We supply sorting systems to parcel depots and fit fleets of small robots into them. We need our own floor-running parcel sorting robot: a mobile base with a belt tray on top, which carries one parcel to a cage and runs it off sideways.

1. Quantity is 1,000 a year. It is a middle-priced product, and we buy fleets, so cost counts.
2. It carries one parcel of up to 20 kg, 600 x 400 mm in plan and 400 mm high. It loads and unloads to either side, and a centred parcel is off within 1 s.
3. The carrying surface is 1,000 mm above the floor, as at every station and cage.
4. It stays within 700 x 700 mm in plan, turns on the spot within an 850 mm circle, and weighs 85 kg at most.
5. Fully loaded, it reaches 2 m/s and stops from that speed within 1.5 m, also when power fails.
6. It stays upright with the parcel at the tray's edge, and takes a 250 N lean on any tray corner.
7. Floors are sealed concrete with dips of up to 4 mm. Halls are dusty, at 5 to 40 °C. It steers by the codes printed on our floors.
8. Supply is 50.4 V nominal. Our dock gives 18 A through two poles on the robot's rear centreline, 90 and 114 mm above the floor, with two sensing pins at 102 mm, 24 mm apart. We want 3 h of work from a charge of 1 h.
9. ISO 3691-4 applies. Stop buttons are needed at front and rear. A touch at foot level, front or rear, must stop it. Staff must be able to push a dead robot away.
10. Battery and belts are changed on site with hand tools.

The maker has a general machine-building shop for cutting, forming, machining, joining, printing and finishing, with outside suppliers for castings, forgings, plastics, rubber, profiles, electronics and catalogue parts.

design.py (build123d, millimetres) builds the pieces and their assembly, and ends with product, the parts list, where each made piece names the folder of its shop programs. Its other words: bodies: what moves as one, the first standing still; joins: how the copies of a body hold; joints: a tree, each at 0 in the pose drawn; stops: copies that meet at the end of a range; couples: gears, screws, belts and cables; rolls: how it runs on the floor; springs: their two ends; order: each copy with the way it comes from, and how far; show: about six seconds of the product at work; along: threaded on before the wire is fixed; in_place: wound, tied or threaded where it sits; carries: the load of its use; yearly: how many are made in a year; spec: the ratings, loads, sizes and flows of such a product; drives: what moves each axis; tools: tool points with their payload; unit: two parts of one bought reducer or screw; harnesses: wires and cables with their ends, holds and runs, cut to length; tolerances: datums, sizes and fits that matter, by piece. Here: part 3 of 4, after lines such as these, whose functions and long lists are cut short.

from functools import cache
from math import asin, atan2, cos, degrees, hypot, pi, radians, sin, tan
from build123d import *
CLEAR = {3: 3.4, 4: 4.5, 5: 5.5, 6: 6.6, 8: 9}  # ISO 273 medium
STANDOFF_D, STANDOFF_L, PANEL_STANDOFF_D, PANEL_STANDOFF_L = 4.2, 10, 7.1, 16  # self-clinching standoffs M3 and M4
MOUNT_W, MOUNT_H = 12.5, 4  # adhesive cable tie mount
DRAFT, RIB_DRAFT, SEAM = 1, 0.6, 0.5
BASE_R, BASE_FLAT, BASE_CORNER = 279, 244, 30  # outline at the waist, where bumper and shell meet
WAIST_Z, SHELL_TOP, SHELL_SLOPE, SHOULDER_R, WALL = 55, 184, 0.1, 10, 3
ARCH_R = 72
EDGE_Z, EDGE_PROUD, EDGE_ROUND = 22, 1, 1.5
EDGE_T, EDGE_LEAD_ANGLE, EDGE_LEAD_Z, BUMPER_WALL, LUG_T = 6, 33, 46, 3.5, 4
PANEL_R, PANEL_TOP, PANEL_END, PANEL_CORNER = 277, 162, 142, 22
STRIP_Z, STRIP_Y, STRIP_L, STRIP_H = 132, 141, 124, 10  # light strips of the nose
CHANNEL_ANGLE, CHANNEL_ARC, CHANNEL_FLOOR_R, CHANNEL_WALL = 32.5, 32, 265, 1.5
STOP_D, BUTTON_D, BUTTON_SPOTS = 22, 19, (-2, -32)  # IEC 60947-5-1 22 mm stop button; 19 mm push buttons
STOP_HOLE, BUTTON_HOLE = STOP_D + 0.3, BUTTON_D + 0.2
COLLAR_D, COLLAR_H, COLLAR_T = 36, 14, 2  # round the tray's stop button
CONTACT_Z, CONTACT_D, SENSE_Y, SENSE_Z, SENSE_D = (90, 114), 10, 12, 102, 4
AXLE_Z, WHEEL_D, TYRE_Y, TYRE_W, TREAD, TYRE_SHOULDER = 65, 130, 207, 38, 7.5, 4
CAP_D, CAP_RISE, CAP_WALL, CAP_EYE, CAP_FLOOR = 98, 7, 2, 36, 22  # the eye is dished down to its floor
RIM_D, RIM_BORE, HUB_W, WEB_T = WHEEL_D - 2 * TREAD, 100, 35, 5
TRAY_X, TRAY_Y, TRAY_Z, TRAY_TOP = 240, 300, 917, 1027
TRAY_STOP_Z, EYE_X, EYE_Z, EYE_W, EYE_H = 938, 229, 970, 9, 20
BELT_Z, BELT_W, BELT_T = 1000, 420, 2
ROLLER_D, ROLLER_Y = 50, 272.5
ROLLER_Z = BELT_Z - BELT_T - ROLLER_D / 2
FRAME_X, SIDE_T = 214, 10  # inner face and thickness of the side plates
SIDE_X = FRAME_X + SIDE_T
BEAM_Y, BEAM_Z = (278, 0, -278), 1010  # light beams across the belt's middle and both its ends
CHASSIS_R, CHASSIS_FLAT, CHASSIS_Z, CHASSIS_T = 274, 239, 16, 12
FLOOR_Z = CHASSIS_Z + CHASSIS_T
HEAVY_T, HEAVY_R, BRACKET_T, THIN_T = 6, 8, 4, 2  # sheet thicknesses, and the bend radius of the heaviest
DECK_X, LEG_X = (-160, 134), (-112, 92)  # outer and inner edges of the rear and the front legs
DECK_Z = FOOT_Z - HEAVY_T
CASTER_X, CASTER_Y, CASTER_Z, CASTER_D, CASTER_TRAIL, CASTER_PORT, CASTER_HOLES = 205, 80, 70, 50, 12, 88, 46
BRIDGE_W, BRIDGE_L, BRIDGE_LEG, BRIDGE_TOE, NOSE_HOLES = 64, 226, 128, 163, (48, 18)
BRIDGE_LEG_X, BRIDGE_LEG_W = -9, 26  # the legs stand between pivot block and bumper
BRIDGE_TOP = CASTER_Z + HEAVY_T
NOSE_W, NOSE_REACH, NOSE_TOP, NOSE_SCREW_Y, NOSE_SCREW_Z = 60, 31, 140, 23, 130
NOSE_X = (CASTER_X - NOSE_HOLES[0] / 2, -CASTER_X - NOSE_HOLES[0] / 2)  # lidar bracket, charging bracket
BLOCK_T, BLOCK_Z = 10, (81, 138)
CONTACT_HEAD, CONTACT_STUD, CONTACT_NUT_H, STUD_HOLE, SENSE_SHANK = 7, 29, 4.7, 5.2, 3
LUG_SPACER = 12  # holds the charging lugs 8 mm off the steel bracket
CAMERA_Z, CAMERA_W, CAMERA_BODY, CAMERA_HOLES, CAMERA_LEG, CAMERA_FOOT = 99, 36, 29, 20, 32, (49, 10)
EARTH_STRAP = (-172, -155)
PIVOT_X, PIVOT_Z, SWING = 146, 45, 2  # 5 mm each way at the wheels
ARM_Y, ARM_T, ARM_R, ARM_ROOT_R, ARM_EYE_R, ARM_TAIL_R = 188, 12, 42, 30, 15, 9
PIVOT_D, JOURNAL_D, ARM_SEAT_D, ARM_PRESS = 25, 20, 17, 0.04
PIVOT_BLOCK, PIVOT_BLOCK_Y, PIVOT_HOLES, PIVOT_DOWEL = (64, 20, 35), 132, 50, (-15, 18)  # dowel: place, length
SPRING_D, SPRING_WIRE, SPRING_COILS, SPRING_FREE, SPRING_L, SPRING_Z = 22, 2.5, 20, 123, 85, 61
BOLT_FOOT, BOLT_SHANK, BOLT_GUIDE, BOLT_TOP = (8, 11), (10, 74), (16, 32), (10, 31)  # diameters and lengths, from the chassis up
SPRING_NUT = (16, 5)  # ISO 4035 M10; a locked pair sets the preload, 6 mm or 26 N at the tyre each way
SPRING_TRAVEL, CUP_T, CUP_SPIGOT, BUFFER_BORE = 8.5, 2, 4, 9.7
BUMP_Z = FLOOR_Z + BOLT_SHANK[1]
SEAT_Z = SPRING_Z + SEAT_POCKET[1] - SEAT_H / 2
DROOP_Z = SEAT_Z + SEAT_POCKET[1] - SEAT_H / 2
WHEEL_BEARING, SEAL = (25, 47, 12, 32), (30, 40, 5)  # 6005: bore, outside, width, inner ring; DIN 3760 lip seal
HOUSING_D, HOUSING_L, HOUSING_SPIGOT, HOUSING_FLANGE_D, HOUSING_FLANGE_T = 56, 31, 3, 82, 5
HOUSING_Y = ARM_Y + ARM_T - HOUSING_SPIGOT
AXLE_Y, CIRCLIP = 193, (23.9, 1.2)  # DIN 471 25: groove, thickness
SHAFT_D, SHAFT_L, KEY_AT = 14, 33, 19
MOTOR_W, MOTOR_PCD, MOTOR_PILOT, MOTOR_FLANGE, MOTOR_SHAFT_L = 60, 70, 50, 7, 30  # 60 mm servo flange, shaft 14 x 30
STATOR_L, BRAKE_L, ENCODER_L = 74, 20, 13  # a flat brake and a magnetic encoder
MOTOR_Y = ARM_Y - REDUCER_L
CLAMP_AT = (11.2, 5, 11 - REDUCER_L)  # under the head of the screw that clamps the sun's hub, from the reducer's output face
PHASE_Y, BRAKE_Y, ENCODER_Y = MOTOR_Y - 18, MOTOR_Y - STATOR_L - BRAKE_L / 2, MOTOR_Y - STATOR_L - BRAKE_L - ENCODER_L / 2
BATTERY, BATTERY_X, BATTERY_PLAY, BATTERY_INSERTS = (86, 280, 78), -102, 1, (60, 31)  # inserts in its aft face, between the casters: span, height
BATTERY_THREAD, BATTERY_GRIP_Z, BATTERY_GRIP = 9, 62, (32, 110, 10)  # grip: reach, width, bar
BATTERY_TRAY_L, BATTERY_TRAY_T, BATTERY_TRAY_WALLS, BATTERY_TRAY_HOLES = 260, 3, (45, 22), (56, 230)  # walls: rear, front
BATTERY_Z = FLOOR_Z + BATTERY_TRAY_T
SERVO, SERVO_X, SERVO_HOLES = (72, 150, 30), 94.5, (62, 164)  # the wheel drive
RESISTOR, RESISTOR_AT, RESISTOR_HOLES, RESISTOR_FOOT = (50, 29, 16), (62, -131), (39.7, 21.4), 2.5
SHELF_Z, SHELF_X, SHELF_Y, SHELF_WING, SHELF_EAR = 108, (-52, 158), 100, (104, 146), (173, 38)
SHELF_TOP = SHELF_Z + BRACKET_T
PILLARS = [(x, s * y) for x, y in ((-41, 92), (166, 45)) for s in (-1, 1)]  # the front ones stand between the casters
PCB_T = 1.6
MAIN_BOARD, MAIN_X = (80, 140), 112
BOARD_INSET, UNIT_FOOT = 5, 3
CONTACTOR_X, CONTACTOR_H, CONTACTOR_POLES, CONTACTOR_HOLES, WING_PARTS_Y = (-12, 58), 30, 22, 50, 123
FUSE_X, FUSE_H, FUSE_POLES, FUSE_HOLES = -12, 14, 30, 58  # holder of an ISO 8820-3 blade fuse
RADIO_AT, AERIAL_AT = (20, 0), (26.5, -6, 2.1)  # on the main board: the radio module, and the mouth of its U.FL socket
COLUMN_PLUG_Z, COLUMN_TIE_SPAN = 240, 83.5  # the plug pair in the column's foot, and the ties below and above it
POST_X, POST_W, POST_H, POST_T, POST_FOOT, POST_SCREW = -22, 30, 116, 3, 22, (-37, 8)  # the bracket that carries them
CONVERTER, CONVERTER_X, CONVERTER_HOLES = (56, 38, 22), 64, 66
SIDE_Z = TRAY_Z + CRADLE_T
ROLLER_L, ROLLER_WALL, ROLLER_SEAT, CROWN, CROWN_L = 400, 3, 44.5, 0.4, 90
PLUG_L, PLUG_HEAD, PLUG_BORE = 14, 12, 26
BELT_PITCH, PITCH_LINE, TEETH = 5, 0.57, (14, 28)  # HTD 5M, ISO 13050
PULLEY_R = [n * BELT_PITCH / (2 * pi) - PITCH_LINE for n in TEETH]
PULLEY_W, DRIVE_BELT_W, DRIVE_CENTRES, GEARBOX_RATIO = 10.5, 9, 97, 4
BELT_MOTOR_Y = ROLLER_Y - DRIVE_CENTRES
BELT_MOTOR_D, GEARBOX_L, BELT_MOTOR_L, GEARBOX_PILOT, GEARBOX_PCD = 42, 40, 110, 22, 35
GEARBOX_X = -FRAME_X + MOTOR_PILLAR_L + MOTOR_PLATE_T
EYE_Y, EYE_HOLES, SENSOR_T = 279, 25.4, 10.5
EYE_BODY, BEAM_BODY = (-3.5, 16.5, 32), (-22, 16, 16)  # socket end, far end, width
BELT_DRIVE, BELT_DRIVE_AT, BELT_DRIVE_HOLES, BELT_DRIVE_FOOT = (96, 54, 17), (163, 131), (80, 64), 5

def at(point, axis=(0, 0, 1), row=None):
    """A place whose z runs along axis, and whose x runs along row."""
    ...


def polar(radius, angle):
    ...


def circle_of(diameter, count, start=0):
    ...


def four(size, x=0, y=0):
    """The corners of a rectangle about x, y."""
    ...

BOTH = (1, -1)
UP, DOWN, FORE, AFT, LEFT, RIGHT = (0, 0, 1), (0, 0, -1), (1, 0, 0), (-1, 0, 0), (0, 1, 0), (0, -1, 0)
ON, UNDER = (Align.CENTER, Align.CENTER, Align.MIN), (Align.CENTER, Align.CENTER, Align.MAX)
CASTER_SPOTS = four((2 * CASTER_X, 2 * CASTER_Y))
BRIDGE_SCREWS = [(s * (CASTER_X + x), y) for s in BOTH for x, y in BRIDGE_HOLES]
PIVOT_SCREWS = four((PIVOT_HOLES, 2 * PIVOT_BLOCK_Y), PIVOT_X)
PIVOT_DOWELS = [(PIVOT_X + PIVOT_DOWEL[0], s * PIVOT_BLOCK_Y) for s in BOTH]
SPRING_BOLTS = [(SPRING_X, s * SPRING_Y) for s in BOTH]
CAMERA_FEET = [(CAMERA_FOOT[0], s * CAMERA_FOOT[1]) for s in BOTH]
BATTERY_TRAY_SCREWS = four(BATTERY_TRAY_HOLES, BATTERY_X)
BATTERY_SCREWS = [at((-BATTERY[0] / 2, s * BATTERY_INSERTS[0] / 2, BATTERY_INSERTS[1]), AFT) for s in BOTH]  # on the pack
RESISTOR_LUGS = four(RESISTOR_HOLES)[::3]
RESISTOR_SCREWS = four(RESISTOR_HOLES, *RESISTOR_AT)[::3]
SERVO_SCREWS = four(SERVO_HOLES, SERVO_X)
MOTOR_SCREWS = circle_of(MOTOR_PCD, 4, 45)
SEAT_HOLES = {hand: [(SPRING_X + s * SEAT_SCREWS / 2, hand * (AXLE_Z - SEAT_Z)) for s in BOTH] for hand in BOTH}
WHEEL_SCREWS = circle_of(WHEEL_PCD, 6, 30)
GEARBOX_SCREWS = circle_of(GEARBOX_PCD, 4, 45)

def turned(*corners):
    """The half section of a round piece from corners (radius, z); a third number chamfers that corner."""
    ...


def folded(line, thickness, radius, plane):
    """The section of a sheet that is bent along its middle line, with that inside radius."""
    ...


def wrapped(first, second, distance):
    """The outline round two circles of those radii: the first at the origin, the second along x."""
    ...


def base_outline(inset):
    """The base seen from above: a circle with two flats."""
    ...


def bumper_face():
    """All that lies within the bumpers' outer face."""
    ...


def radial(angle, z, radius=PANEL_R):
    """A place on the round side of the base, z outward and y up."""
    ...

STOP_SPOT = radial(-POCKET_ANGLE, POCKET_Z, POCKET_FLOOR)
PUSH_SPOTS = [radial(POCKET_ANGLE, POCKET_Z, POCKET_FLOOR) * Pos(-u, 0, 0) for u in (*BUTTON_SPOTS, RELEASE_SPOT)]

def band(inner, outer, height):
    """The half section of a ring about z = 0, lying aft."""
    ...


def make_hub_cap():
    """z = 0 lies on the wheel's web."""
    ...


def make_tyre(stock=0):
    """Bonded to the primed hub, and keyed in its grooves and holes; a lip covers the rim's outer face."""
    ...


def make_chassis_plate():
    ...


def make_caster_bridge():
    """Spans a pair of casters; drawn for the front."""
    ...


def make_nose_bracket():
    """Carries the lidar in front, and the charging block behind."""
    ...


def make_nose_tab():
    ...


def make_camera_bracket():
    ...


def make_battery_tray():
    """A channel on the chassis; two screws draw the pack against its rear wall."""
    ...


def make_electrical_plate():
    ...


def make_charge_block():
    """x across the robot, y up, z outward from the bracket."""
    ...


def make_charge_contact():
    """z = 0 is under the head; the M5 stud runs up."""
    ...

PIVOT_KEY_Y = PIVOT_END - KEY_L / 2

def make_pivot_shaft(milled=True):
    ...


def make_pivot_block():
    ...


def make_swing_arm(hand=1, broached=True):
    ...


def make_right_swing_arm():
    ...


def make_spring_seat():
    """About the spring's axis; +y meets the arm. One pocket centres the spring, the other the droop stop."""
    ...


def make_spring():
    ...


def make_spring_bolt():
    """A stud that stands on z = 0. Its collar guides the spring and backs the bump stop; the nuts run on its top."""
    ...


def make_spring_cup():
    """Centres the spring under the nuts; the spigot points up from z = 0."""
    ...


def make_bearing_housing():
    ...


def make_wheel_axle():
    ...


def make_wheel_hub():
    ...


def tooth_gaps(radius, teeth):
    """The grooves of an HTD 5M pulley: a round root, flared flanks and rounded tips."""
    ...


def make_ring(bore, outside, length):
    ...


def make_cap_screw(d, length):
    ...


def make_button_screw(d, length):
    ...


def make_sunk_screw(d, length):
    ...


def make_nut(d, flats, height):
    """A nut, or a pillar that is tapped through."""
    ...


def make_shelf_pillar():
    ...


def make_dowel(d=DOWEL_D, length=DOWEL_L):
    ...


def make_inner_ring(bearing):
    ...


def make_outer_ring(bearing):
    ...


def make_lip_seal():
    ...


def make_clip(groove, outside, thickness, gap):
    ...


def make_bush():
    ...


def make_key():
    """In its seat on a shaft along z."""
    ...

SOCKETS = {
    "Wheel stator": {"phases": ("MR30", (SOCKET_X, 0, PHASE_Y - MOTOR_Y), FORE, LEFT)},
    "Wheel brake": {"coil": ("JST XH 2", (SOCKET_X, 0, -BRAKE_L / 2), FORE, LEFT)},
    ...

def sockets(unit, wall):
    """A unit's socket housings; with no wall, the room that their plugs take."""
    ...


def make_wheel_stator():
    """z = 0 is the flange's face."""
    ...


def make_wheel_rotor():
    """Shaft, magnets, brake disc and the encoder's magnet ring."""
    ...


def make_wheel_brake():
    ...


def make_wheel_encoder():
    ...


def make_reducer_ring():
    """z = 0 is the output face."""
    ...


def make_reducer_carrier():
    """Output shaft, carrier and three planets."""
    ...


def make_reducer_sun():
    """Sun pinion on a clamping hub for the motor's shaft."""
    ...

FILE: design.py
def make_caster_plate():
    """z = 0 is the mounting face."""
    with BuildPart() as plate:
        with BuildSketch():
            RectangleRounded(60, 60, 6)
        extrude(amount=-8)
        revolve(turned((0, -8), (22, -8), (22, -11), (6, -11), (6, -15.2), (9, -15.2), (9, -17), (0, -17)))
        with GridLocations(CASTER_HOLES, CASTER_HOLES, 2, 2):
            Hole(6 / 2)
    return plate.part


def make_caster_fork():
    axle = (-CASTER_TRAIL, CASTER_D / 2 - CASTER_Z)
    with BuildPart() as fork:
        revolve(turned((6.05, -11.05), (22, -11.05), (22, -19), (0, -19), (0, -17.2), (9.2, -17.2), (9.2, -15.1), (6.05, -15.1)))
        with BuildSketch(Plane.XZ):
            Polygon((-20, -18), (axle[0] - 9, axle[1]), (axle[0] + 7, axle[1] - 5), (18, -18), align=None)
            with Locations(axle):
                Circle(9)
        extrude(amount=4.8, both=True)
        with Locations(at((axle[0], 0, axle[1]), LEFT)):
            Hole(4.04)
    return fork.part


def make_caster_wheel():
    """Twin wheels on one axle."""
    half = [(4, 5), (CASTER_D / 2, 5, 1.5), (CASTER_D / 2, 19, 1.5), (18, 19), (17, 17), (0, 17)]
    with BuildPart() as wheel:
        revolve(turned(*half, *[(c[0], -c[1], *c[2:]) for c in half[::-1]]))
    return wheel.part


def make_battery():
    reach, width, bar = BATTERY_GRIP
    with BuildPart() as battery:
        Box(*BATTERY, align=ON)
        fillet(battery.edges(), 4)
        with BuildSketch(Plane.XY.offset(BATTERY_GRIP_Z)):
            with Locations((-BATTERY[0] / 2, 0)):
                RectangleRounded(2 * reach, width, bar + 4)
                RectangleRounded(2 * (reach - bar), width - 2 * bar, 4, mode=Mode.SUBTRACT)
        extrude(amount=bar)
        add(sockets("Battery", 0), mode=Mode.SUBTRACT)
        with Locations(*BATTERY_SCREWS):
            Hole(5 / 2, BATTERY_THREAD)
    return battery.part


def cased_unit(unit, size, foot, holes, hole, foot_t=UNIT_FOOT):
    """A potted or cased unit on a foot plate."""
    with BuildPart() as case:
        with BuildSketch():
            RectangleRounded(*size[:2], 2)
        extrude(amount=size[2])
        with BuildSketch():
            RectangleRounded(*foot, 2)
        extrude(amount=foot_t)
        add(sockets(unit, 1.5))
        add(sockets(unit, 0), mode=Mode.SUBTRACT)
        with Locations(*holes):
            Hole(hole / 2)
    return case.part


def make_wheel_drive():
    return cased_unit("Wheel drive", SERVO, (SERVO[0], SERVO_HOLES[1] + 10), four(SERVO_HOLES), CLEAR[4])


def make_belt_drive():
    return cased_unit("Belt drive", BELT_DRIVE, (BELT_DRIVE[0], BELT_DRIVE_HOLES[1] + 10), four(BELT_DRIVE_HOLES), 4, BELT_DRIVE_FOOT)


def make_brake_resistor():
    length, width, height = RESISTOR
    with BuildPart() as resistor:
        Box(length, width, RESISTOR_FOOT, align=ON)
        Box(length, 14, height, align=ON)
        chamfer(resistor.edges().filter_by(Axis.X).group_by(Axis.Z)[-1], 3)
        with Locations(*RESISTOR_LUGS):
            Hole(3.2 / 2)
    return resistor.part


def make_converter():
    return cased_unit("Converter", CONVERTER, (CONVERTER_HOLES + 9, CONVERTER[1]), [(s * CONVERTER_HOLES / 2, 0) for s in BOTH], CLEAR[4])


def make_contactor():
    with BuildPart() as contactor:
        add(cased_unit("Contactor", (40, 32, CONTACTOR_H - 2), (CONTACTOR_HOLES + 9, 14), [(s * CONTACTOR_HOLES / 2, 0) for s in BOTH], CLEAR[4]))
        with Locations((0, 0, CONTACTOR_H)), GridLocations(CONTACTOR_POLES, 0, 2, 1):
            Cylinder(5.5, 2, align=UNDER)
            Hole(5 / 2, 10)
    return contactor.part


def make_fuse_holder():
    with BuildPart() as holder:
        Box(FUSE_HOLES + 9, 14, UNIT_FOOT, align=ON)
        Box(46, 22, FUSE_H, align=ON)
        Box(14, 14, FUSE_H + 6, align=ON)
        with GridLocations(FUSE_HOLES, 0, 2, 1):
            Hole(CLEAR[4] / 2)
        with Locations((0, 0, FUSE_H)), GridLocations(FUSE_POLES, 0, 2, 1):
            Hole(5 / 2, 11)
    return holder.part


def make_camera():
    """Hangs under z = 0; lens and ring light look down."""
    with BuildPart() as camera:
        with BuildSketch():
            RectangleRounded(CAMERA_BODY, CAMERA_BODY, 3)
        extrude(amount=-28)
        revolve(turned((0, -28), (CAMERA_W / 2, -28), (CAMERA_W / 2, -38), (14, -38), (10, -32), (8, -32), (8, -40), (0, -40)))
        add(sockets("Camera", 1.5))
        add(sockets("Camera", 0), mode=Mode.SUBTRACT)
        with GridLocations(CAMERA_HOLES, CAMERA_HOLES, 2, 2):
            Hole(3 / 2, 7)
    return camera.part


def make_lidar():
    """Head down; the origin lies between the screws in its back."""
    with BuildPart() as lidar:
        with BuildSketch(Plane.XY.offset(-14)):
            with Locations((25, 0)):
                RectangleRounded(50, NOSE_W, 3)
        extrude(amount=38)
        with Locations((27, 0, -14)):
            Cone(19, 22, 28, align=UNDER)
        add(sockets("Lidar", 1.5))
        add(sockets("Lidar", 0), mode=Mode.SUBTRACT)
        with Locations(*[at((0, s * NOSE_SCREW_Y, 0), AFT) for s in BOTH]):
            Hole(4 / 2, 11)
    return lidar.part


STOP_DEPTH, BUTTON_DEPTH = 17, 24

def make_stop_body():
    """Short-bodied, with solder tabs; z = 0 is the panel's face."""
    with BuildPart() as body:
        revolve(turned((0, -STOP_DEPTH), (7.5, -STOP_DEPTH), (7.5, -14), (STOP_D / 2, -14), (STOP_D / 2, 0), (14, 0), (14, 3, 1), (8, 3), (8, 9), (0, 9)))
    return body.part


def make_stop_head():
    with BuildPart() as head:
        with Locations((0, 0, 9)):
            Cylinder(15, 11, align=ON)
        fillet(head.edges().sort_by(Axis.Z)[-1], 5)
    return head.part


def make_stop_collar():
    """Clamped under the switch's bezel; the button stands proud of it."""
    outer, inner = COLLAR_D / 2, COLLAR_D / 2 - COLLAR_T
    with BuildPart() as collar:
        revolve(turned((STOP_HOLE / 2, 0), (outer, 0), (outer, COLLAR_H, 0.8), (inner, COLLAR_H), (inner, COLLAR_T), (STOP_HOLE / 2, COLLAR_T)))
    return collar.part


def make_push_button():
    with BuildPart() as button:
        revolve(turned((0, -BUTTON_DEPTH), (8, -BUTTON_DEPTH), (8, -14), (BUTTON_D / 2, -14), (BUTTON_D / 2, 0), (11, 0), (11, 2, 0.8), (8, 2), (8, 1),
                       (7.3, 1), (7.3, 3, 0.6), (0, 3)))
    return button.part


def make_sense_pin():
    shank, tail, tip = SENSE_SHANK / 2 + 0.04, -BLOCK_T - 5, CONTACT_HEAD - 0.5
    with BuildPart() as pin:
        revolve(turned((0, tail), (shank, tail, 0.3), (shank, 0), (SENSE_D / 2, 0), (SENSE_D / 2, tip, 0.5), (0, tip)))
    return pin.part


TAPE_ARC, TAPE_T, ANTENNA_ANGLES, ANTENNA_Z = 30, 3, (20, 29), 150.5


def make_led_tape():
    """Its adhesive back is the hollow side."""
    with BuildPart() as tape:
        revolve(Rot(0, 0, 180 - TAPE_ARC / 2) * band(CHANNEL_FLOOR_R, CHANNEL_FLOOR_R + TAPE_T, 8), revolution_arc=TAPE_ARC)
    return tape.part


def make_antenna():
    with BuildPart() as antenna:
        revolve(Rot(0, 0, 180 + ANTENNA_ANGLES[0]) * band(PANEL_R - WALL - 1, PANEL_R - WALL, 10), revolution_arc=ANTENNA_ANGLES[1] - ANTENNA_ANGLES[0])
    return antenna.part


def make_contact_edge():
    """A rubber profile on the bumper's face."""
    with BuildPart() as edge:
        extrude(Plane.XY.offset(EDGE_Z) * base_outline(-EDGE_PROUD), WAIST_Z - SEAM - EDGE_Z)
        fillet(edge.edges().filter_by(Plane.XY), EDGE_ROUND)
        add(bumper_face(), mode=Mode.SUBTRACT)
        extrude(base_outline(EDGE_T - EDGE_PROUD), FLOOR_Z, mode=Mode.SUBTRACT)
        split(bisect_by=Plane.YZ.offset(ARCH_R))
    return edge.part


def make_antistatic_strap():
    with BuildPart() as strap:
        extrude(folded([(8, -1), (-10, -1), (-32, 0.8 - CHASSIS_Z)], 2, 4, Plane.XZ), 8, both=True)
        Hole(CLEAR[4] / 2, 3)
    return strap.part


def make_conveyor_belt():
    with BuildPart() as belt:
        with BuildSketch(Plane.YZ):
            SlotCenterToCenter(2 * ROLLER_Y, ROLLER_D + 2 * BELT_T)
            SlotCenterToCenter(2 * ROLLER_Y, ROLLER_D, mode=Mode.SUBTRACT)
        extrude(amount=BELT_W / 2, both=True)
    return belt.part


def make_toothed_belt():
    with BuildPart() as belt:
        extrude(wrapped(PULLEY_R[0] + 1.7, PULLEY_R[1] + 1.7, DRIVE_CENTRES), DRIVE_BELT_W / 2, both=True)
        extrude(wrapped(*PULLEY_R, DRIVE_CENTRES), DRIVE_BELT_W, both=True, mode=Mode.SUBTRACT)
    return belt.part


# The belt gearmotor's z runs forward from the gearbox's output face.
PULLEY_Z = -ROLLER_L / 2 - PLUG_HEAD - GEARBOX_X
GRUB_Z = PULLEY_Z + PULLEY_W + 4


def make_motor_pulley():
    z0, z1 = PULLEY_Z, PULLEY_Z + PULLEY_W
    with BuildPart() as pulley:
        revolve(turned((4, z0 - 1), (13, z0 - 1), (13, z0), (PULLEY_R[0], z0), (PULLEY_R[0], z1), (13, z1), (13, z1 + 1), (8, z1 + 1), (8, z1 + 7), (4, z1 + 7)))
        extrude(Plane.XY.offset(z0) * tooth_gaps(PULLEY_R[0], TEETH[0]), PULLEY_W, mode=Mode.SUBTRACT)
        with Locations(at((8, 0, GRUB_Z), FORE)):
            Hole(4 / 2, 6)
    return pulley.part


def make_gearbox_ring():
    r = BELT_MOTOR_D / 2
    with BuildPart() as ring:
        revolve(turned((4.03, -2), (GEARBOX_PILOT / 2, -2), (GEARBOX_PILOT / 2, 0), (r, 0, 0.5), (r, GEARBOX_L), (16, GEARBOX_L), (16, 16), (4.03, 16)))
        with Locations(*GEARBOX_SCREWS):
            Hole(4 / 2, 8)
    return ring.part


def make_gearbox_carrier():
    with BuildPart() as carrier:
        revolve(turned((0, PULLEY_Z), (4, PULLEY_Z, 0.5), (4, 16.2), (15, 16.2), (15, 22), (0, 22)))
        with Locations((0, 0, 22)), PolarLocations(10, 3):
            Cylinder(5.7, 10, align=ON)
        with Locations((5.5, 0, -3)):  # the set screw's flat
            Box(4, 8, 30, align=UNDER, mode=Mode.SUBTRACT)
    return carrier.part


def make_belt_stator():
    r = BELT_MOTOR_D / 2
    with BuildPart() as stator:
        revolve(turned((4.03, 0), (r, 0, 0.5), (r, 88), (r - 1, 88), (r - 1, BELT_MOTOR_L, 1), (0, BELT_MOTOR_L), (0, 98), (14, 98), (14, 90), (4.03, 90),
                       (4.03, 80), (11, 80), (11, 10), (4.03, 10)))
        add(sockets("Belt stator", 1.5))
        add(sockets("Belt stator", 0), mode=Mode.SUBTRACT)
    return stator.part


def make_belt_rotor():
    """Sun pinion, magnets and the encoder's magnet ring."""
    with BuildPart() as rotor:
        revolve(turned((0, -17.5), (4, -17.5), (4, 10.3), (10.5, 10.3), (10.5, 79.7), (4, 79.7), (4, 93), (12, 93), (12, 94), (0, 94)))
    return rotor.part


def sensor_case(unit, body, holes):
    start, end, width = body
    with BuildPart() as case:
        with BuildSketch():
            with Locations(((start + end) / 2, 0)):
                RectangleRounded(end - start, width, 1.5)
            with Locations(*holes):
                Circle(3.2 / 2, mode=Mode.SUBTRACT)
        extrude(amount=SENSOR_T)
        add(sockets(unit, 0), mode=Mode.SUBTRACT)
    return case.part


def make_end_sensor():
    """Lies on z = 0 and looks along x, past the belt's end, for the cage."""
    return sensor_case("End sensor", EYE_BODY, circle_of(EYE_HOLES, 2, 90))


def beam_sensor(unit):
    """Lies on z = 0; its lens tube looks through the side plate."""
    with BuildPart() as sensor:
        add(sensor_case(unit, BEAM_BODY, circle_of(EYE_HOLES, 2)))
        Cylinder(3.2, SIDE_T - 0.5, align=UNDER)
    return sensor.part


def make_beam_receiver():
    return beam_sensor("Beam receiver")


def make_beam_sender():
    return beam_sensor("Beam sender")


# ---- Where the units stand

SIDES = [at((0, 0, AXLE_Z), way, FORE) for way in (LEFT, RIGHT)]  # z runs outward along the axle
ENDS = [Rot(0, 0, 0), Rot(0, 0, 180)]  # front, rear
CASTERS = [Pos(x, y, CASTER_Z) for x, y in CASTER_SPOTS]
STRIPS = [Pos(0, 0, STRIP_Z) * Rot(a, 0, 0) for a in (0, 180)]
CHANNELS = [strip * Rot(0, 0, CHANNEL_ANGLE) for strip in STRIPS]
PIVOTS = [at((PIVOT_X, 0, PIVOT_Z), way, FORE) for way in (LEFT, RIGHT)]
ROLLERS = [at((0, s * ROLLER_Y, ROLLER_Z), FORE, LEFT) for s in BOTH]  # drive, idler
ROLLER_ENDS = [roller * Rot(a, 0, 0) * Pos(0, 0, ROLLER_L / 2) for roller in ROLLERS for a in (180, 0)]  # the first takes the pulley
PLATE_FACES = [end * Plane.YZ.offset(SIDE_X).location for end in ENDS]  # outer faces of the side plates
GEARBOX = at((GEARBOX_X, BELT_MOTOR_Y, ROLLER_Z), FORE, LEFT)
BLOCK_X = NOSE_X[1] - NOSE_REACH
STOPS = [ENDS[1] * STOP_SPOT, at((TRAY_X + COLLAR_T, 0, TRAY_STOP_Z), FORE, LEFT)]
BUTTONS = [ENDS[1] * spot for spot in PUSH_SPOTS]  # reset, power, brake release
UNITS = {
    "Wheel stator": [side * Pos(0, 0, MOTOR_Y) for side in SIDES],
    "Wheel brake": [side * Pos(0, 0, MOTOR_Y - STATOR_L) for side in SIDES],
    "Wheel encoder": [side * Pos(0, 0, MOTOR_Y - STATOR_L - BRAKE_L) for side in SIDES],
    "Wheel drive": [Pos(SERVO_X, 0, FLOOR_Z)],
    "Battery": [Pos(BATTERY_X, 0, BATTERY_Z)],
    "Camera": [Pos(0, 0, CAMERA_Z)],
    "Lidar": [Pos(NOSE_X[0] + NOSE_REACH, 0, NOSE_SCREW_Z)],
    "Contactor": [Pos(x, -WING_PARTS_Y, SHELF_TOP) for x in CONTACTOR_X],
    "Converter": [Pos(CONVERTER_X, WING_PARTS_Y, SHELF_TOP)],
    "Belt stator": [GEARBOX * Pos(0, 0, GEARBOX_L)],
    "Belt drive": [Pos(*BELT_DRIVE_AT, SIDE_Z)],
    "End sensor": [at((SIDE_X, s * EYE_Y, EYE_Z), FORE, (0, s, 0)) for s in BOTH],
    **{unit: [face * Pos(y, BEAM_Z) * Rot(0, 0, 180 if y < 0 else 0) for y in BEAM_Y] for unit, face in zip(("Beam receiver", "Beam sender"), PLATE_FACES)},
}


def on(points, z, axis=UP):
    """Places at those points in x and y, at height z."""
    return [at((x, y, z), axis) for x, y in points]


def within(frames, points, z, axis=UP):
    """The same places in each of several frames."""
    return [frame * place for frame in frames for place in on(points, z, axis)]


def along(frames, *heights):
    return [frame * Pos(0, 0, z) for frame in frames for z in heights]


def copies(piece, places):
    return [place * piece for place in places]


# ---- Wiring

TRAY_SENSORS = {"LEFT_CAGE": ("End sensor", 1), "RIGHT_CAGE": ("End sensor", 2),
                "LEFT_BEAM": ("Beam receiver", 1), "MIDDLE_BEAM": ("Beam receiver", 2), "RIGHT_BEAM": ("Beam receiver", 3)}

# The nets of each plug, from pin 1 on
PINS = {name: nets.split() for name, nets in {
    "battery": "GND VBAT", "contactors": "VBAT VDRIVE", "wheel supply": "GND VDRIVE", "belt supply": "GND VBELT", "charge": "GND VCHARGE",
    "converter": "AUX GND VCONV GND", "coils": "COIL1 COIL1_LOW CHECK2 CHECK3 COIL2 COIL2_LOW CHECK3 CHECK4",
    "buttons": "ON ON_RETURN CHARGE_FEED CHARGE_COIL +24V GND ARM STORE RESET LOOP_FEED VLOOP VSPARE VRELEASE",
    "wheel stop": "VBRAKE GND COIL1 COIL2 GND RELEASE1 RELEASE2", "resistor": "CHOPPER CHOPPER_RETURN",
    "base stop": "VLOOP FRONT1 GND FRONT2", "front edge": "FRONT1 REAR1 FRONT2 REAR2", "rear edge": "REAR1 LOOP1 REAR2 LOOP2",
    "tray stop": "LOOP1 STOP1 LOOP2 STOP2", "dock": "SENSE1 SENSE2",
    "battery bus": "GND CANH CANL ON ON_RETURN RESERVE", "belt bus": "GND CANH CANL", "wheel bus": "+24V GND CANH CANL",
    "column": "+24V GND LOOP1 STOP1 LOOP2 STOP2 CANH CANL GND",
    "link": "+24V GND CANH CANL COIL1_LOW COIL2_LOW PRECHARGE_LOW READY1 READY2 DOCK DRIVE_SENSE CHARGE_SENSE CHARGE_OFF_LOW",
    "camera": "+24V GND CAMERA_A CAMERA_B", "lidar": "+24V GND LIDAR_A LIDAR_B", "nose light": "+24V LIGHT_LOW",
    "front fascia": "+24V FRONT_LOW" + "".join(f" +24V GND {sensor}" for sensor in TRAY_SENSORS), "rear fascia": "+24V REAR_LOW" + " +24V GND" * len(BEAM_Y),
    "phases": "U V W", "brake": "BRAKE BRAKE_RETURN", "encoder": "+5V 0V CLOCK+ CLOCK- DATA+ DATA-",
}.items()}

# Tie mounts: the copy that each is stuck on, its place, the way it faces, the way the bundle runs
DECK_TIE_X = DECK_X[0] + 14
TIES = {
    **{name: ("Pedestal-1", (DECK_TIE_X, y, DECK_Z), DOWN, AFT) for name, y in (("base stop", 72), ("charge", 42), ("dock", -10), ("buttons", -50))},
    "wheel supply": ("Electrical plate-1", (112, -88, SHELF_TOP), UP, (1, -1, 0)),
    "wheel stop": ("Electrical plate-1", (85, 92, SHELF_TOP), UP, FORE),
    "camera": ("Electrical plate-1", (135, 20, SHELF_Z), DOWN, AFT),
    "aerial": ("Electrical plate-1", (163, 0, SHELF_TOP), UP, (1, 1, 0)),
    "front edge 1": ("Electrical plate-1", (135, 80, SHELF_TOP), UP, FORE),
    "front edge 2": ("Caster bridge-1", (202, 104, BRIDGE_TOP), UP, LEFT),
    "rear edge 1": ("Electrical plate-1", (-45, -138, SHELF_TOP), UP, RIGHT),
    "rear edge 2": ("Chassis plate-1", (-85, -149, FLOOR_Z), UP, AFT),
    "rear edge 3": ("Caster bridge-2", (-CASTER_X - BRIDGE_LEG_X, -BRIDGE_LEG - HEAVY_T / 2, 50), RIGHT, AFT),
    **{name: ("Harness bracket-1", (POST_X, 0, COLUMN_PLUG_Z + s * COLUMN_TIE_SPAN / 2), FORE, UP) for name, s in (("column tail", -1), ("column foot", 1))},
    "column head": ("Cradle-1", (*polar(34, -30), SIDE_Z), UP, (*polar(1, -30), 0)),
    "column fork": ("Cradle-1", (85, -28, SIDE_Z), UP, FORE),
    "belt supply": ("Cradle-1", (105, 50, SIDE_Z), UP, LEFT),
    "belt bus": ("Cradle-1", (165, 30, SIDE_Z), UP, LEFT),
    **{f"belt {name} {n}": ("Slider bed-1", (x, BELT_MOTOR_Y + s * 9, BELT_Z - BELT_T - THIN_T), DOWN, FORE)
       for name, s in (("phases", 1), ("encoder", -1)) for n, x in ((1, 60), (2, 160))},
    "front 1": ("Side plate-1", (SIDE_X, -160, 965), FORE, UP),
    **{f"front {n}": ("Side plate-1", (SIDE_X, y, BEAM_Z), FORE, LEFT) for n, y in enumerate((-205, -75, 60, 205), 2)},
    "rear 1": ("Cradle-1", (-30, -85, SIDE_Z), UP, AFT),
    "rear 2": ("Cradle-1", (-130, 10, SIDE_Z), UP, (-1, 2, 0)),
    "rear 3": ("Cradle-1", (-202, 133, SIDE_Z), UP, (-1, 1, 0)),
    **{f"rear {n}": ("Side plate-2", (-SIDE_X, y, BEAM_Z), AFT, RIGHT) for n, y in enumerate((205, 100, -40, -180), 4)},
}
COLOURS = {"GND": "black", "0V": "black", "CANH": "yellow", "CANL": "green"} | dict.fromkeys(("+24V", "+5V", "VBAT", "VDRIVE", "VBELT", "VCHARGE"), "red")
OTHER_COLOURS = ("brown", "blue", "white", "orange", "grey", "violet")


def terminal(copy, by, place, **more):
    """A wire's end at a place whose z is the way out and whose x is the row."""
    frame = Plane(place)
    ways = {"at": frame.origin, "out": frame.z_dir, "row": frame.x_dir}
    return {"on": copy, "by": by, **{word: [round(v, 3) for v in way] for word, way in ways.items()}, **more}


def socket(unit, name, n=1, **more):
    kind, *place = SOCKETS[unit][name]
    return terminal(f"{unit}-{n}", kind, UNITS[unit][n - 1] * at(*place), **more)


def header(board, ref, n=1, **more):
    return {"board": f"{board} board-{n}", "ref": ref, **more}


def ties(bundle, *spots, **more):
    """Cable ties round a bundle of that diameter."""
    return {name: {"tie": f"Tie mount-{n}", "at": tuple(Vector(point) + Vector(facing) * (MOUNT_H + bundle / 2)), "along": way, **more}
            for n, (name, (_, point, facing, way)) in enumerate(TIES.items(), 1) if name in spots}


def wires(plug, size, amps, start, *ends):
    """From the pins of a plug in turn to the ends, each given as (name, number of pins)."""
    targets = [f"{name}.{pin + 1}" for name, count in ends for pin in range(count)]
    return [[net + (">RETURN" if target == "light.2" else ""), f"{start}.{k + 1}", target, f"{size} {COLOURS.get(net, OTHER_COLOURS[k % 6])}", amps]
            for k, (net, target) in enumerate(zip(PINS[plug], targets))]


def harness(name, after, ends, runs, cores, holds=None):
    return {"name": name, "after": after, "ends": ends, "holds": holds or {}, "runs": runs, "wires": cores}


def lead(name, after, plug, size, amps, start, end, way, holds=None, cover=None):
    """A harness from one end to another, pin for pin."""
    run = {"via": ["a", *way, "b"], **({"cover": cover} if cover else {})}
    return harness(name, after, {"a": start, "b": end}, [run], wires(plug, size, amps, "a", ("b", len(PINS[plug]))), holds)


def tabs(copy, place, depth, pitch=3.5):
    return terminal(copy, "solder", place * at((0, 0, -depth), DOWN, FORE), pitch=pitch)


def fuse_pole(s, out):
    return terminal("Fuse holder-1", "ring M5", at((FUSE_X + s * FUSE_POLES / 2, WING_PARTS_Y, SHELF_TOP + FUSE_H), out, UP))


def contactor_pole(n, s):
    return terminal(f"Contactor-{n}", "ring M5", UNITS["Contactor"][n - 1] * at((s * CONTACTOR_POLES / 2, 0, CONTACTOR_H), LEFT, UP))


def wheel_leads(n, hand, s):
    after, side = "Wheel drive-1", hand.capitalize()
    return [
        lead(f"{side} motor", after, "phases", "AWG16 silicone", 10, socket("Wheel stator", "phases", n), socket("Wheel drive", f"phases {s}"),
             [62, (76, s * 112, 56)]),
        lead(f"{side} brake", after, "brake", "AWG24 silicone", 0.3, socket("Wheel brake", "coil", n), socket("Wheel drive", f"brake {s}"),
             [100, (70, s * BRAKE_Y, 73), (102, s * BRAKE_Y, 84)]),
        lead(f"{side} encoder", after, "encoder", "AWG28 silicone", 0.1, socket("Wheel encoder", "signals", n), socket("Wheel drive", f"encoder {s}"),
             [100, (70, s * ENCODER_Y, 73), (102, s * ENCODER_Y, 84)], cover="twisted"),
    ]


def nose_lead(n, hand, s):
    end = CHANNELS[n - 1] * Rot(0, 0, -TAPE_ARC / 2) * at((CHANNEL_FLOOR_R + TAPE_T / 2, 0, 0), RIGHT, UP)
    return lead(f"{hand.capitalize()} nose light", "@front panel", "nose light", "AWG26", 0.1, header("Main", f"J{4 + n}"),
                terminal(f"LED tape-{n}", "lead", end, pitch=2), [150, (160, s * 60, 140), (210, s * 72, 128), (245, s * 58, 130)])


def edge_lead(n, end, ref, way):
    """Both stop channels go in and out of a contact edge, each by one of its strips."""
    name, back = f"{end} edge", ENDS[n - 1] * radial(EDGE_LEAD_ANGLE, EDGE_LEAD_Z, BASE_R + EDGE_PROUD - EDGE_T - 0.3) * Rot(180, 0, 0)
    return lead(name.capitalize(), f"Contact edge-{n}", name, "AWG26", 0.1, header("Power", ref), terminal(f"Contact edge-{n}", "lead", back, pitch=1.2),
                way, ties(3.2, *[spot for spot in TIES if spot.startswith(name)]), "sleeve")


def column_plug(out, mates):
    """One half of the plug pair in the column's foot."""
    return {"on": "Harness bracket-1", "by": "Mini-Fit 2x6", "at": (POST_X + 5, 0, COLUMN_PLUG_Z), "out": out, "row": LEFT, "mates": mates}


def column_harness(name, after, ends, runs, holds):
    """From the column's plug to the ends "supply" and "signals". CAN is a screened twisted pair, whose drain wire has a pin of its own."""
    cores = wires("belt supply", "AWG18 silicone", 5, "foot", ("supply", 2)) + wires("column", "AWG26", 0.3, "foot", ("signals", 6))
    singles = [[net, f"foot.{pin}", *rest] for pin, (net, _, *rest) in enumerate(cores, 1)]
    pair = [[net, str(pin + 2), str(pin), COLOURS[net], 0.1] for pin, net in enumerate(PINS["column"], 1) if pin > 6]
    return {**harness(name, after, ends, runs, singles, holds),
            "cables": [{"kind": "1x2x0.14 screened twisted pair cable", "from": "foot", "to": "signals", "cores": pair}]}


HANDS = ((1, "left", 1), (2, "right", -1))  # copy, name, sign of y

# Supply rails. One pole of the power button switches the pack's own output and the other the charge relay's coil, so that all rails but
# the brake release's are dead when it is off, on the dock too.
#   VBAT     50.4 V (58.8 V full), 25 A with all drives at their rating: battery, 30 A fuse, 6 mm2 wires, power board.
#   VCHARGE  18 A from the dock: a 25 A fuse, the charge relay and an ideal diode, then VBAT. The controller can open the relay.
#   VDRIVE   VBAT behind both contactors, or the precharge thermistor: wheel drive, 19 A with both motors at their rating. From 60 V its
#            chopper turns the braking energy, 300 J a stop, into heat. VBELT: the same behind a 7 A fuse, belt drive, 5 A at standstill.
#   AUX      VBAT behind a 3 A fuse: the converter, and the stop circuit's regulator (VSAFE: 24 V, 0.3 A).
#   +24V     the converter, behind a 2.5 A fuse, 1.75 A with VBRAKE: main and tray boards (which make 5 and 3.3 V), camera, lidar, sensors and lights.
#   VBRAKE   +24V behind a contact of each safety relay, 0.6 A: the wheel drive's brake outputs.
#   VSPARE   the pack's unswitched reserve output, or 48 V held to the charging contacts, behind a 1 A fuse. The release button passes it
#            to two 24 V regulators, 0.3 A each, which lift the brakes by the wheel drive's release inputs, with the drive dead.
# Loads and inputs
#   Wheel motors, brakes and encoders: the wheel drive, by the motor, brake and encoder leads of each side; CAN from the main board.
#   Belt motor and encoder: the belt drive, by their two leads; supply and CAN come up the column.
#   Camera and lidar (RS-485), nose lights, aerial: the main board, each by its lead.
#   End sensors, light beams and light strips: the tray board, by the two fascia harnesses. It drives off with both end beams clear; a parcel
#   too long for that is measured between the beams by the belt's travel, and set in the middle first.
#   Stop circuit: two channels, each through both stop buttons and both contact edges to a safety relay. A pressed edge shorts one channel
#   to the other, and the release button cuts their feed. Each relay drops its contactor, one safe-torque-off input of the wheel drive,
#   and VBRAKE. Logic stays on; the reset button restarts.
# No two sockets of the power board take the same plug.
PACK_IN = "Fascia screw-4"  # the pack is plugged last
HARNESSES = [
    *[each for hand in HANDS for each in wheel_leads(*hand)],
    lead("Brake resistor", "Wheel drive-1", "resistor", "AWG18 silicone", 3, socket("Wheel drive", "resistor"),
         terminal("Brake resistor-1", "lead", at((RESISTOR_AT[0] + RESISTOR[0] / 2, RESISTOR_AT[1], FLOOR_Z + 9), FORE, LEFT), pitch=4), [60, (102, -115, 40)]),
    harness("Battery", "Shelf screw-1",
            {"pack": socket("Battery", "power", after=PACK_IN), "in": fuse_pole(-1, AFT), "out": fuse_pole(1, (*polar(1, -50), 0)), "board": header("Power", "J1", out=UP)},
            [["fork", 68, (-118, 115, 151), "pack"], ["in", 55, "fork"], ["board", 108, (-30, 80, 145), (-58, 106, 142), "fork"],
             ["board", 85, (4, 73, 142), (19, 92, 142), "out"]],
            [["PACK", "pack.2", "in.1", "6 mm2 silicone red", 25], ["VBAT", "out.1", "board.2", "6 mm2 silicone red", 25],
             ["GND", "pack.1", "board.1", "6 mm2 silicone black", 25]], {"fork": {"at": (-85, 115, 142), "along": AFT}}),
    harness("Contactor poles", "Contactor link-1", {"board": header("Power", "J2", out=UP), "in": contactor_pole(1, -1), "out": contactor_pole(2, 1)},
            [["board", 100, (8, -66, 150), (-20, -92, 148), "in"], ["board", 105, (30, -66, 150), (65, -92, 148), "out"]],
            wires("contactors", "6 mm2 silicone", 24, "board", ("in", 1), ("out", 1))),
    harness("Contactor coils", "@electrics", {"board": header("Power", "J7"), "first": socket("Contactor", "coil", keyed="a label"),
                                              "second": socket("Contactor", "coil", 2)},
            [["board", 75, (10, -88, 150), (-4, -105, 156), "first"], ["board", 80, (28, -90, 150), (48, -108, 156), "second"]],
            wires("coils", "AWG26", 0.1, "board", ("first", 4), ("second", 4))),
    lead("Wheel stop", "@electrics", "wheel stop", "AWG26", 0.6, header("Power", "J14"), socket("Wheel drive", "stop"),
         [90, (24, 86, 140), (52, 92, 124), "wheel stop", 130, (108, 98, 117), (112, 112, 100), (103, 100, 50)], ties(3, "wheel stop")),
    lead("Wheel supply", "@electrics", "wheel supply", "AWG12 silicone", 19, header("Power", "J3", keyed="female; the charging inlet is male"), socket("Wheel drive", "supply"),
         [115, (64, -52, 164), (88, -66, 135), "wheel supply", 115, (128, -113, 100), (120, -110, 62)], ties(9.2, "wheel supply")),
    lead("Converter", "@electrics", "converter", "AWG20", 1.5, header("Power", "J6"), socket("Converter", "power"), [78, (40, 98, 160)]),
    lead("Battery bus", "@electrics", "battery bus", "AWG24", 0.4, header("Power", "J10"), socket("Battery", "bus", after=PACK_IN),
         [140, (-58, -66, 143), (-118, -106, 132)], cover="twisted"),
    lead("Board link", "@electrics", "link", "AWG26", 1.3, header("Power", "J13"), header("Main", "J1"), [50, (71, 48, 148)]),
    lead("Wheel bus", "@electrics", "wheel bus", "AWG24", 0.2, header("Main", "J2"), socket("Wheel drive", "bus"),
         [150, (128, 85, 143), (125, 112, 105), (122, 105, 55)], cover="twisted"),
    lead("Camera", "@electrics", "camera", "AWG26", 0.2, header("Main", "J3"), socket("Camera", "link"),
         [90, (158, 28, 140), (169, 24, 118), "camera", 120, (75, 6, 88)], ties(2.5, "camera"), "twisted"),
    lead("Lidar", "@electrics", "lidar", "AWG26", 0.2, header("Main", "J4", keyed="a label; the camera's socket has the same pin order"), socket("Lidar", "link"),
         [115, (165, -36, 143), (218, -52, 140)], cover="twisted"),
    # The leads of charging block and rear panel hang under the deck, clear of the battery's way, and are long enough to lay both on the foot disc.
    harness("Charging", "@charging block",
            {"board": header("Power", "J5"), **{pole: terminal(f"Lug spacer-{n + 1}", "ring M5", at((BLOCK_X + LUG_SPACER, 0, CONTACT_Z[n]), LEFT, FORE))
                                                for n, pole in enumerate(("minus", "plus"))}},
            [["board", 120, (-62, 40, 161), "charge"], ["charge", 150, (-200, 48, 135), (-240, 36, 94), "minus"],
             ["charge", 145, (-205, 46, 152), (-242, 34, 118), "plus"]],
            wires("charge", "AWG12 silicone", 18, "board", ("minus", 1), ("plus", 1)), ties(9.2, "charge")),
    harness("Dock sense", "@charging block",
            {"board": header("Power", "J11"), **{hand: terminal(f"Sense pin-{n}", "solder", at((BLOCK_X + 5, s * SENSE_Y, SENSE_Z), FORE)) for n, hand, s in HANDS}},
            [["board", 125, (-62, 8, 150), "dock"], *[["dock", 150, (-190, s * 8, 135), (-225, s * 14, 104), hand] for _, hand, s in HANDS]],
            wires("dock", "AWG26", 0.01, "board", ("left", 1), ("right", 1)), ties(2, "dock")),
    edge_lead(1, "front", "J15", [105, (66, 78, 143), (105, 80, 122), "front edge 1", 105, (175, 78, 117), (199, 84, 92), "front edge 2",
                                  85, (203, 135, 72), (211, 140, 50)]),
    edge_lead(2, "rear", "J16", [85, (-36, -88, 141), (-45, -116, 123), "rear edge 1", 125, (-47, -156, 104), (-60, -150, 42), "rear edge 2",
                                 125, (-112, -144, 32), (-158, -143, 32), "rear edge 3", 38]),
    *[nose_lead(*hand) for hand in HANDS],
    {**harness("Aerial", "@front panel",
               {"a": terminal("Main board-1", "U.FL", Pos(MAIN_X, 0, SHELF_Z + STANDOFF_L + PCB_T) * at(AERIAL_AT, UP, LEFT), exit=FORE),
                "b": terminal("Antenna-1", "lead", radial(ANTENNA_ANGLES[0] + 1, ANTENNA_Z, PANEL_R - WALL - 1) * Rot(180, 0, 0))},
               [["a", 28, "aerial", 148, (185, 35, 130), (212, 72, 148), "b"]], [], ties(1.2, "aerial")),
     "cables": [{"kind": "coax", "d": 1.13, "from": "a", "to": "b"}]},
    lead("Base stop", "@rear panel", "base stop", "AWG24", 0.1, header("Power", "J8"), tabs("Stop switch-1", STOPS[0], STOP_DEPTH),
         [120, (-62, 64, 150), "base stop", 140, (-178, 68, 140), (-172, 90, 108)], ties(3.4, "base stop")),
    harness("Buttons", "@rear panel",
            {"board": header("Power", "J9"),
             **{name.lower(): tabs(f"{name} button-1", spot, BUTTON_DEPTH, 2.5) for name, spot in zip(("Reset", "Power", "Release"), BUTTONS)}},
            [["board", 125, (-62, -30, 150), "buttons"], ["buttons", 148, (-172, -70, 150), (-160, -120, 126), "power"],
             ["buttons", 140, (-180, -58, 140), (-172, -96, 116), "reset"], ["buttons", 135, (-184, -44, 138), (-186, -68, 112), "release"]],
            wires("buttons", "AWG24", 0.4, "board", ("power", 6), ("reset", 3), ("release", 4)), ties(6, "buttons")),
    # The tail is plugged into the open base and led up through the deck. The column's harness is plugged to it and tied to the bracket, then drawn
    # up through the tube as the column comes down, and tied straight on the cradle.
    column_harness("Column tail", "@electrics", {"supply": header("Power", "J4"), "signals": header("Power", "J12"), "foot": column_plug(DOWN, "Column.foot")},
                   [["supply", 51, (44, -14, 152), "fork"], ["signals", 64, (54, 13, 152), "fork"],
                    {"via": ["fork", 65, (-5, 0, 170), "column tail", 31, "foot"], "cover": "braid"}],
                   {"fork": {"at": (22, 0, 154), "along": AFT}} | ties(7, "column tail", after="@pedestal")),
    column_harness("Column", "@pedestal",
                   {"foot": column_plug(UP, "Column tail.foot"), "supply": socket("Belt drive", "supply", after="@cradle"), "signals": header("Tray", "J1", after="@cradle")},
                   [{"via": ["foot", 31, "column foot", 675, (-6, 3, 890), (3, -2, 921), "column head", 58, "column fork"], "cover": "braid"},
                    ["column fork", 95, (140, -32, 930), "signals"], ["column fork", 110, (118, -10, 927), "belt supply", 125, (78, 128, 928), "supply"]],
                   ties(7, "column foot") | ties(7, "column head", "column fork", after="@cradle") | ties(4.6, "belt supply", after="@cradle")),
    lead("Belt bus", "@cradle", "belt bus", "AWG26", 0.1, header("Tray", "J2"), socket("Belt drive", "bus"),
         [100, "belt bus", 130, (135, 72, 928), (100, 100, 935)], ties(2.2, "belt bus"), "twisted"),
    # All that crosses the front side plate is plugged in its open notches, behind the fascia. Each sensor has a socket of its own.
    lead("Tray stop", "Light screw-1", "tray stop", "AWG24", 0.1, header("Tray", "J3"), tabs("Stop switch-2", STOPS[1], STOP_DEPTH),
         [148, (231, -66, 932), (229, -30, 932), (202, -14, 934)]),
    lead("Belt motor", "Toothed belt-1", "phases", "AWG20 silicone", 5, socket("Belt stator", "phases"), socket("Belt drive", "phases", after="Cradle screw-1"),
         [100, "belt phases 1", 102, "belt phases 2", 130, (210, 181, 968), (231, 166, 948)], ties(4, "belt phases 1", "belt phases 2")),
    lead("Belt encoder", "Toothed belt-1", "encoder", "AWG28 silicone", 0.1, socket("Belt stator", "encoder"), socket("Belt drive", "encoder", after="Cradle screw-1"),
         [105, "belt encoder 1", 102, "belt encoder 2", 145, (210, 169, 970), (230, 150, 954), (230, 130, 936)],
         ties(2.8, "belt encoder 1", "belt encoder 2"), "twisted"),
    harness("Front fascia", "Light screw-1",
            {"board": header("Tray", "J4"), "light": header("Light", "J1"),
             **{name.lower(): socket(unit, "link", n, keyed="a label") for name, (unit, n) in TRAY_SENSORS.items()}},
            [["board", 55, (231, -124, 942), "light"], ["board", 85, (230, -126, 930), (230, -154, 940), "front 1"],
             ["front 1", 80, (230, -170, 1003), "front 2"], ["front 1", 125, (230, -142, 1008), "front 3"], ["front 3", 57, "middle_beam"],
             ["front 3", 145, (230, -32, 996), (230, 22, 996), "front 4", 147, "front 5"],
             *[run for tie, (_, hand, s) in zip(("front 5", "front 2"), HANDS) for run in (
                 [tie, 55, f"{hand}_beam"], [tie, 95, (229, s * 233, 998), (228, s * 242, 976), f"{hand}_cage"])]],
            wires("front fascia", "AWG26", 0.1, "board", ("light", 2), *[(name.lower(), 3) for name in TRAY_SENSORS]),
            ties(4.6, "front 1") | ties(3, *[f"front {n}" for n in (2, 3, 4, 5)])),
    # The rear harness is plugged in while the cradle is open; the side plate's notch comes down over it.
    harness("Rear fascia", "@cradle",
            {"board": header("Tray", "J5"), "light": header("Light", "J1", 2, after="Light screw-4"),
             **{name: socket("Beam sender", "link", n, after="Light screw-4") for n, name in enumerate(("right", "middle", "left"), 1)}},
            [["board", 128, "rear 1", 148, "rear 2", 146, "rear 3"], ["rear 3", 62, (-219, 135, 934), (-231, 134, 948), "light"],
             ["rear 3", 150, (-219, 150, 928), (-232, 160, 945), (-232, 165, 998), "rear 4", 55, "left"],
             ["rear 3", 150, (-219, 144, 932), (-231, 153, 950), (-231, 150, 998), "rear 5"], ["rear 5", 82, "middle"],
             ["rear 5", 150, (-229, 32, 996), (-229, -14, 996), "rear 6", 142, "rear 7", 80, "right"]],
            wires("rear fascia", "AWG26", 0.1, "board", ("light", 2), ("right", 2), ("middle", 2), ("left", 2)),
            ties(3.4, "rear 1", "rear 2", "rear 3") | ties(2.4, *[f"rear {n}" for n in (4, 5, 6, 7)], after="Light screw-4")),
]


if __name__ == "__main__":
    m4x8, m4x10, m3x8 = make_button_screw(4, 8), make_button_screw(4, 10), make_button_screw(3, 8)
    cup_z = SPRING_Z + SPRING_L
    poles = [(x + s * CONTACTOR_POLES / 2, -WING_PARTS_Y) for x in CONTACTOR_X for s in (-1, 1)]
    assembly = Compound(children=[
        Pos(0, 0, CHASSIS_Z) * make_chassis_plate(),  # Chassis plate-1
        Pos(*EARTH_STRAP, CHASSIS_Z) * make_antistatic_strap(),  # Antistatic strap-1
        at((*EARTH_STRAP, CHASSIS_Z - 2), DOWN) * m4x10,  # Antistatic screw-1
        *copies(make_caster_bridge(), [end * Pos(CASTER_X, 0, FLOOR_Z) for end in ENDS]),  # Caster bridge
        *copies(make_caster_plate(), CASTERS),  # Caster plate
        *copies(make_caster_fork(), CASTERS),  # Caster fork
        *copies(make_caster_wheel(), within(CASTERS, [(-CASTER_TRAIL, 0)], CASTER_D / 2 - CASTER_Z, LEFT)),  # Caster wheel
        *copies(make_sunk_screw(6, 12), within(CASTERS, four((CASTER_HOLES, CASTER_HOLES)), HEAVY_T)),  # Caster screw

        *copies(make_cap_screw(8, 16), on(BRIDGE_SCREWS, FLOOR_Z + HEAVY_T)),  # Bridge screw

        *copies(make_dowel(length=PIVOT_DOWEL[1]), on(PIVOT_DOWELS, CHASSIS_Z)),  # Pivot dowel
        *copies(make_pivot_block(), [Pos(PIVOT_X, s * PIVOT_BLOCK_Y, FLOOR_Z) for s in BOTH]),  # Pivot block
        *copies(make_cap_screw(6, 45), on(PIVOT_SCREWS, FLOOR_Z + PIVOT_BLOCK[2])),  # Pivot screw
        *copies(make_bush(), within(PIVOTS, [(0, 0)], PIVOT_BLOCK_Y - PIVOT_BLOCK[1] / 2, DOWN)),  # Pivot bush
        PIVOTS[0] * make_pivot_shaft(),  # Pivot shaft-1
        SIDES[0] * Pos(0, 0, ARM_Y) * make_swing_arm(),  # Swing arm-1
        SIDES[1] * Pos(0, 0, ARM_Y) * make_right_swing_arm(),  # Right swing arm-1
        *copies(make_ring(6.6, 22, 2), along(PIVOTS, ARM_Y + ARM_T)),  # Arm washer
        *copies(make_button_screw(6, 12), along(PIVOTS, ARM_Y + ARM_T + 2)),  # Arm screw
        *copies(make_spring_seat(), [Pos(x, y, SEAT_Z) * end for (x, y), end in zip(SPRING_BOLTS, ENDS)]),  # Spring seat
        *copies(make_cap_screw(5, 20), [place for side, s in zip(SIDES, BOTH) for place in within([side], SEAT_HOLES[s], ARM_Y + ARM_T)]),  # Seat screw
        *copies(make_spring(), on(SPRING_BOLTS, SPRING_Z)),  # Spring
        *copies(make_spring_cup(), on(SPRING_BOLTS, cup_z, DOWN)),  # Spring cup
        *copies(make_spring_bolt(), on(SPRING_BOLTS, FLOOR_Z)),  # Spring bolt
        *copies(make_nut(BOLT_TOP[0], *SPRING_NUT), along(on(SPRING_BOLTS, cup_z + CUP_T), 0, SPRING_NUT[1])),  # Spring nut
        *copies(make_ring(13, 22, DROOP_Z - FLOOR_Z - SPRING_TRAVEL), on(SPRING_BOLTS, DROOP_Z, DOWN)),  # Droop stop
        *copies(make_ring(BUFFER_BORE, 16, BUMP_Z - SPRING_Z - SPRING_TRAVEL), on(SPRING_BOLTS, BUMP_Z, DOWN)),  # Bump stop
        *copies(make_wheel_stator(), UNITS["Wheel stator"]),  # Wheel stator
        *copies(make_wheel_rotor(), UNITS["Wheel stator"]),  # Wheel rotor
        *copies(make_wheel_brake(), UNITS["Wheel brake"]),  # Wheel brake
        *copies(make_wheel_encoder(), UNITS["Wheel encoder"]),  # Wheel encoder
        *copies(make_cap_screw(5, 16), within(SIDES, MOTOR_SCREWS, MOTOR_Y - MOTOR_FLANGE, DOWN)),  # Motor screw
        *copies(make_reducer_ring(), along(SIDES, ARM_Y)),  # Reducer ring
        *copies(make_reducer_carrier(), along(SIDES, ARM_Y)),  # Reducer carrier
        *copies(make_reducer_sun(), along(SIDES, ARM_Y)),  # Reducer sun
        *copies(make_cap_screw(4, 12), [place * at(CLAMP_AT, LEFT) for place in along(SIDES, ARM_Y)]),  # Clamp screw
        *copies(make_key(), along(SIDES, ARM_Y + KEY_AT) + [pivot * Pos((ARM_SEAT_D - SHAFT_D) / 2, 0, PIVOT_KEY_Y) for pivot in PIVOTS]),  # Key
        *copies(make_bearing_housing(), along(SIDES, HOUSING_Y)),  # Bearing housing
        *copies(make_cap_screw(5, 25), within(SIDES, MOTOR_SCREWS, ARM_Y + ARM_T + HOUSING_FLANGE_T)),  # Housing screw
        *copies(make_outer_ring(WHEEL_BEARING), along(SIDES, HOUSING_Y + WHEEL_BEARING[2], HOUSING_Y)),  # Wheel bearing outer
        *copies(make_inner_ring(WHEEL_BEARING), along(SIDES, HOUSING_Y + WHEEL_BEARING[2], HOUSING_Y)),  # Wheel bearing inner
        *copies(make_lip_seal(), along(SIDES, HOUSING_Y + HOUSING_L - SEAL[2] - 1)),  # Lip seal
        *copies(make_wheel_axle(), along(SIDES, AXLE_Y)),  # Wheel axle
        *copies(make_clip(CIRCLIP[0], 30, CIRCLIP[1], 3), along(SIDES, HOUSING_Y - CIRCLIP[1])),  # Axle circlip
        *copies(make_wheel_hub(), along(SIDES, TYRE_Y)),  # Wheel hub
        *copies(make_tyre(), along(SIDES, TYRE_Y)),  # Tyre
        *copies(make_button_screw(6, 12), within(SIDES, WHEEL_SCREWS, TYRE_Y + HUB_W)),  # Wheel screw
        *copies(make_hub_cap(), along(SIDES, TYRE_Y + HUB_W)),  # Hub cap
        *copies(m4x8, along(SIDES, TYRE_Y + HUB_W + CAP_WALL)),  # Hub cap screw

        Pos(0, 0, FLOOR_Z) * make_camera_bracket(),  # Camera bracket-1
        *copies(make_camera(), UNITS["Camera"]),  # Camera
        *copies(m3x8, on(four((CAMERA_HOLES, CAMERA_HOLES)), CAMERA_Z + BRACKET_T)),  # Camera screw
        *copies(m4x10, on(CAMERA_FEET, FLOOR_Z + BRACKET_T)),  # Camera foot screw
        *copies(make_wheel_drive(), UNITS["Wheel drive"]),  # Wheel drive
        *copies(m4x10, on(SERVO_SCREWS, FLOOR_Z + UNIT_FOOT)),  # Wheel drive screw
        Pos(*RESISTOR_AT, FLOOR_Z) * make_brake_resistor(),  # Brake resistor-1
        *copies(m3x8, on(RESISTOR_SCREWS, FLOOR_Z + RESISTOR_FOOT)),  # Resistor screw
        *copies(make_nose_bracket(), [Pos(x, 0, BRIDGE_TOP) * end for x, end in zip(NOSE_X, ENDS)]),  # Nose bracket
        Pos(-NOSE_X[1], 0, BRIDGE_TOP) * make_nose_tab(),  # Nose tab-1
        *copies(m4x8, on([(x, s * NOSE_HOLES[1] / 2) for x in (*NOSE_X, -NOSE_X[1]) for s in BOTH], BRIDGE_TOP + BRACKET_T)),  # Nose screw
        *copies(make_lidar(), UNITS["Lidar"]),  # Lidar
        *copies(m4x10, on([(NOSE_X[0] + NOSE_REACH - BRACKET_T, s * NOSE_SCREW_Y) for s in BOTH], NOSE_SCREW_Z, AFT)),  # Lidar screw
        at((BLOCK_X, 0, SENSE_Z), AFT, RIGHT) * make_charge_block(),  # Charge block-1
        *copies(make_button_screw(4, 12), on([(BLOCK_X + BRACKET_T, s * NOSE_SCREW_Y) for s in BOTH], NOSE_SCREW_Z, FORE)),  # Block screw
        *copies(make_charge_contact(), [at((BLOCK_X - BLOCK_T, 0, z), FORE) for z in CONTACT_Z]),  # Charge contact
        *copies(make_nut(5, 8, LUG_SPACER), [at((BLOCK_X, 0, z), FORE) for z in CONTACT_Z]),  # Lug spacer
        *copies(make_nut(5, 8, CONTACT_NUT_H), [at((BLOCK_X + LUG_SPACER + 1, 0, z), FORE) for z in CONTACT_Z]),  # Contact nut
        *copies(make_sense_pin(), on([(BLOCK_X - BLOCK_T, s * SENSE_Y) for s in BOTH], SENSE_Z, AFT)),  # Sense pin
        Pos(BATTERY_X, 0, FLOOR_Z) * make_battery_tray(),  # Battery tray-1
        *copies(make_sunk_screw(4, 12), on(BATTERY_TRAY_SCREWS, BATTERY_Z)),  # Battery tray screw
        *copies(make_battery(), UNITS["Battery"]),  # Battery
        *copies(make_button_screw(5, 10), along([UNITS["Battery"][0] * spot for spot in BATTERY_SCREWS], BATTERY_TRAY_T)),  # Battery screw
        *copies(make_shelf_pillar(), on(PILLARS, FLOOR_Z)),  # Shelf pillar
        Pos(0, 0, SHELF_Z) * make_electrical_plate(),  # Electrical plate-1
        *copies(make_button_screw(4, 12), on(PILLARS, SHELF_TOP)),  # Shelf screw
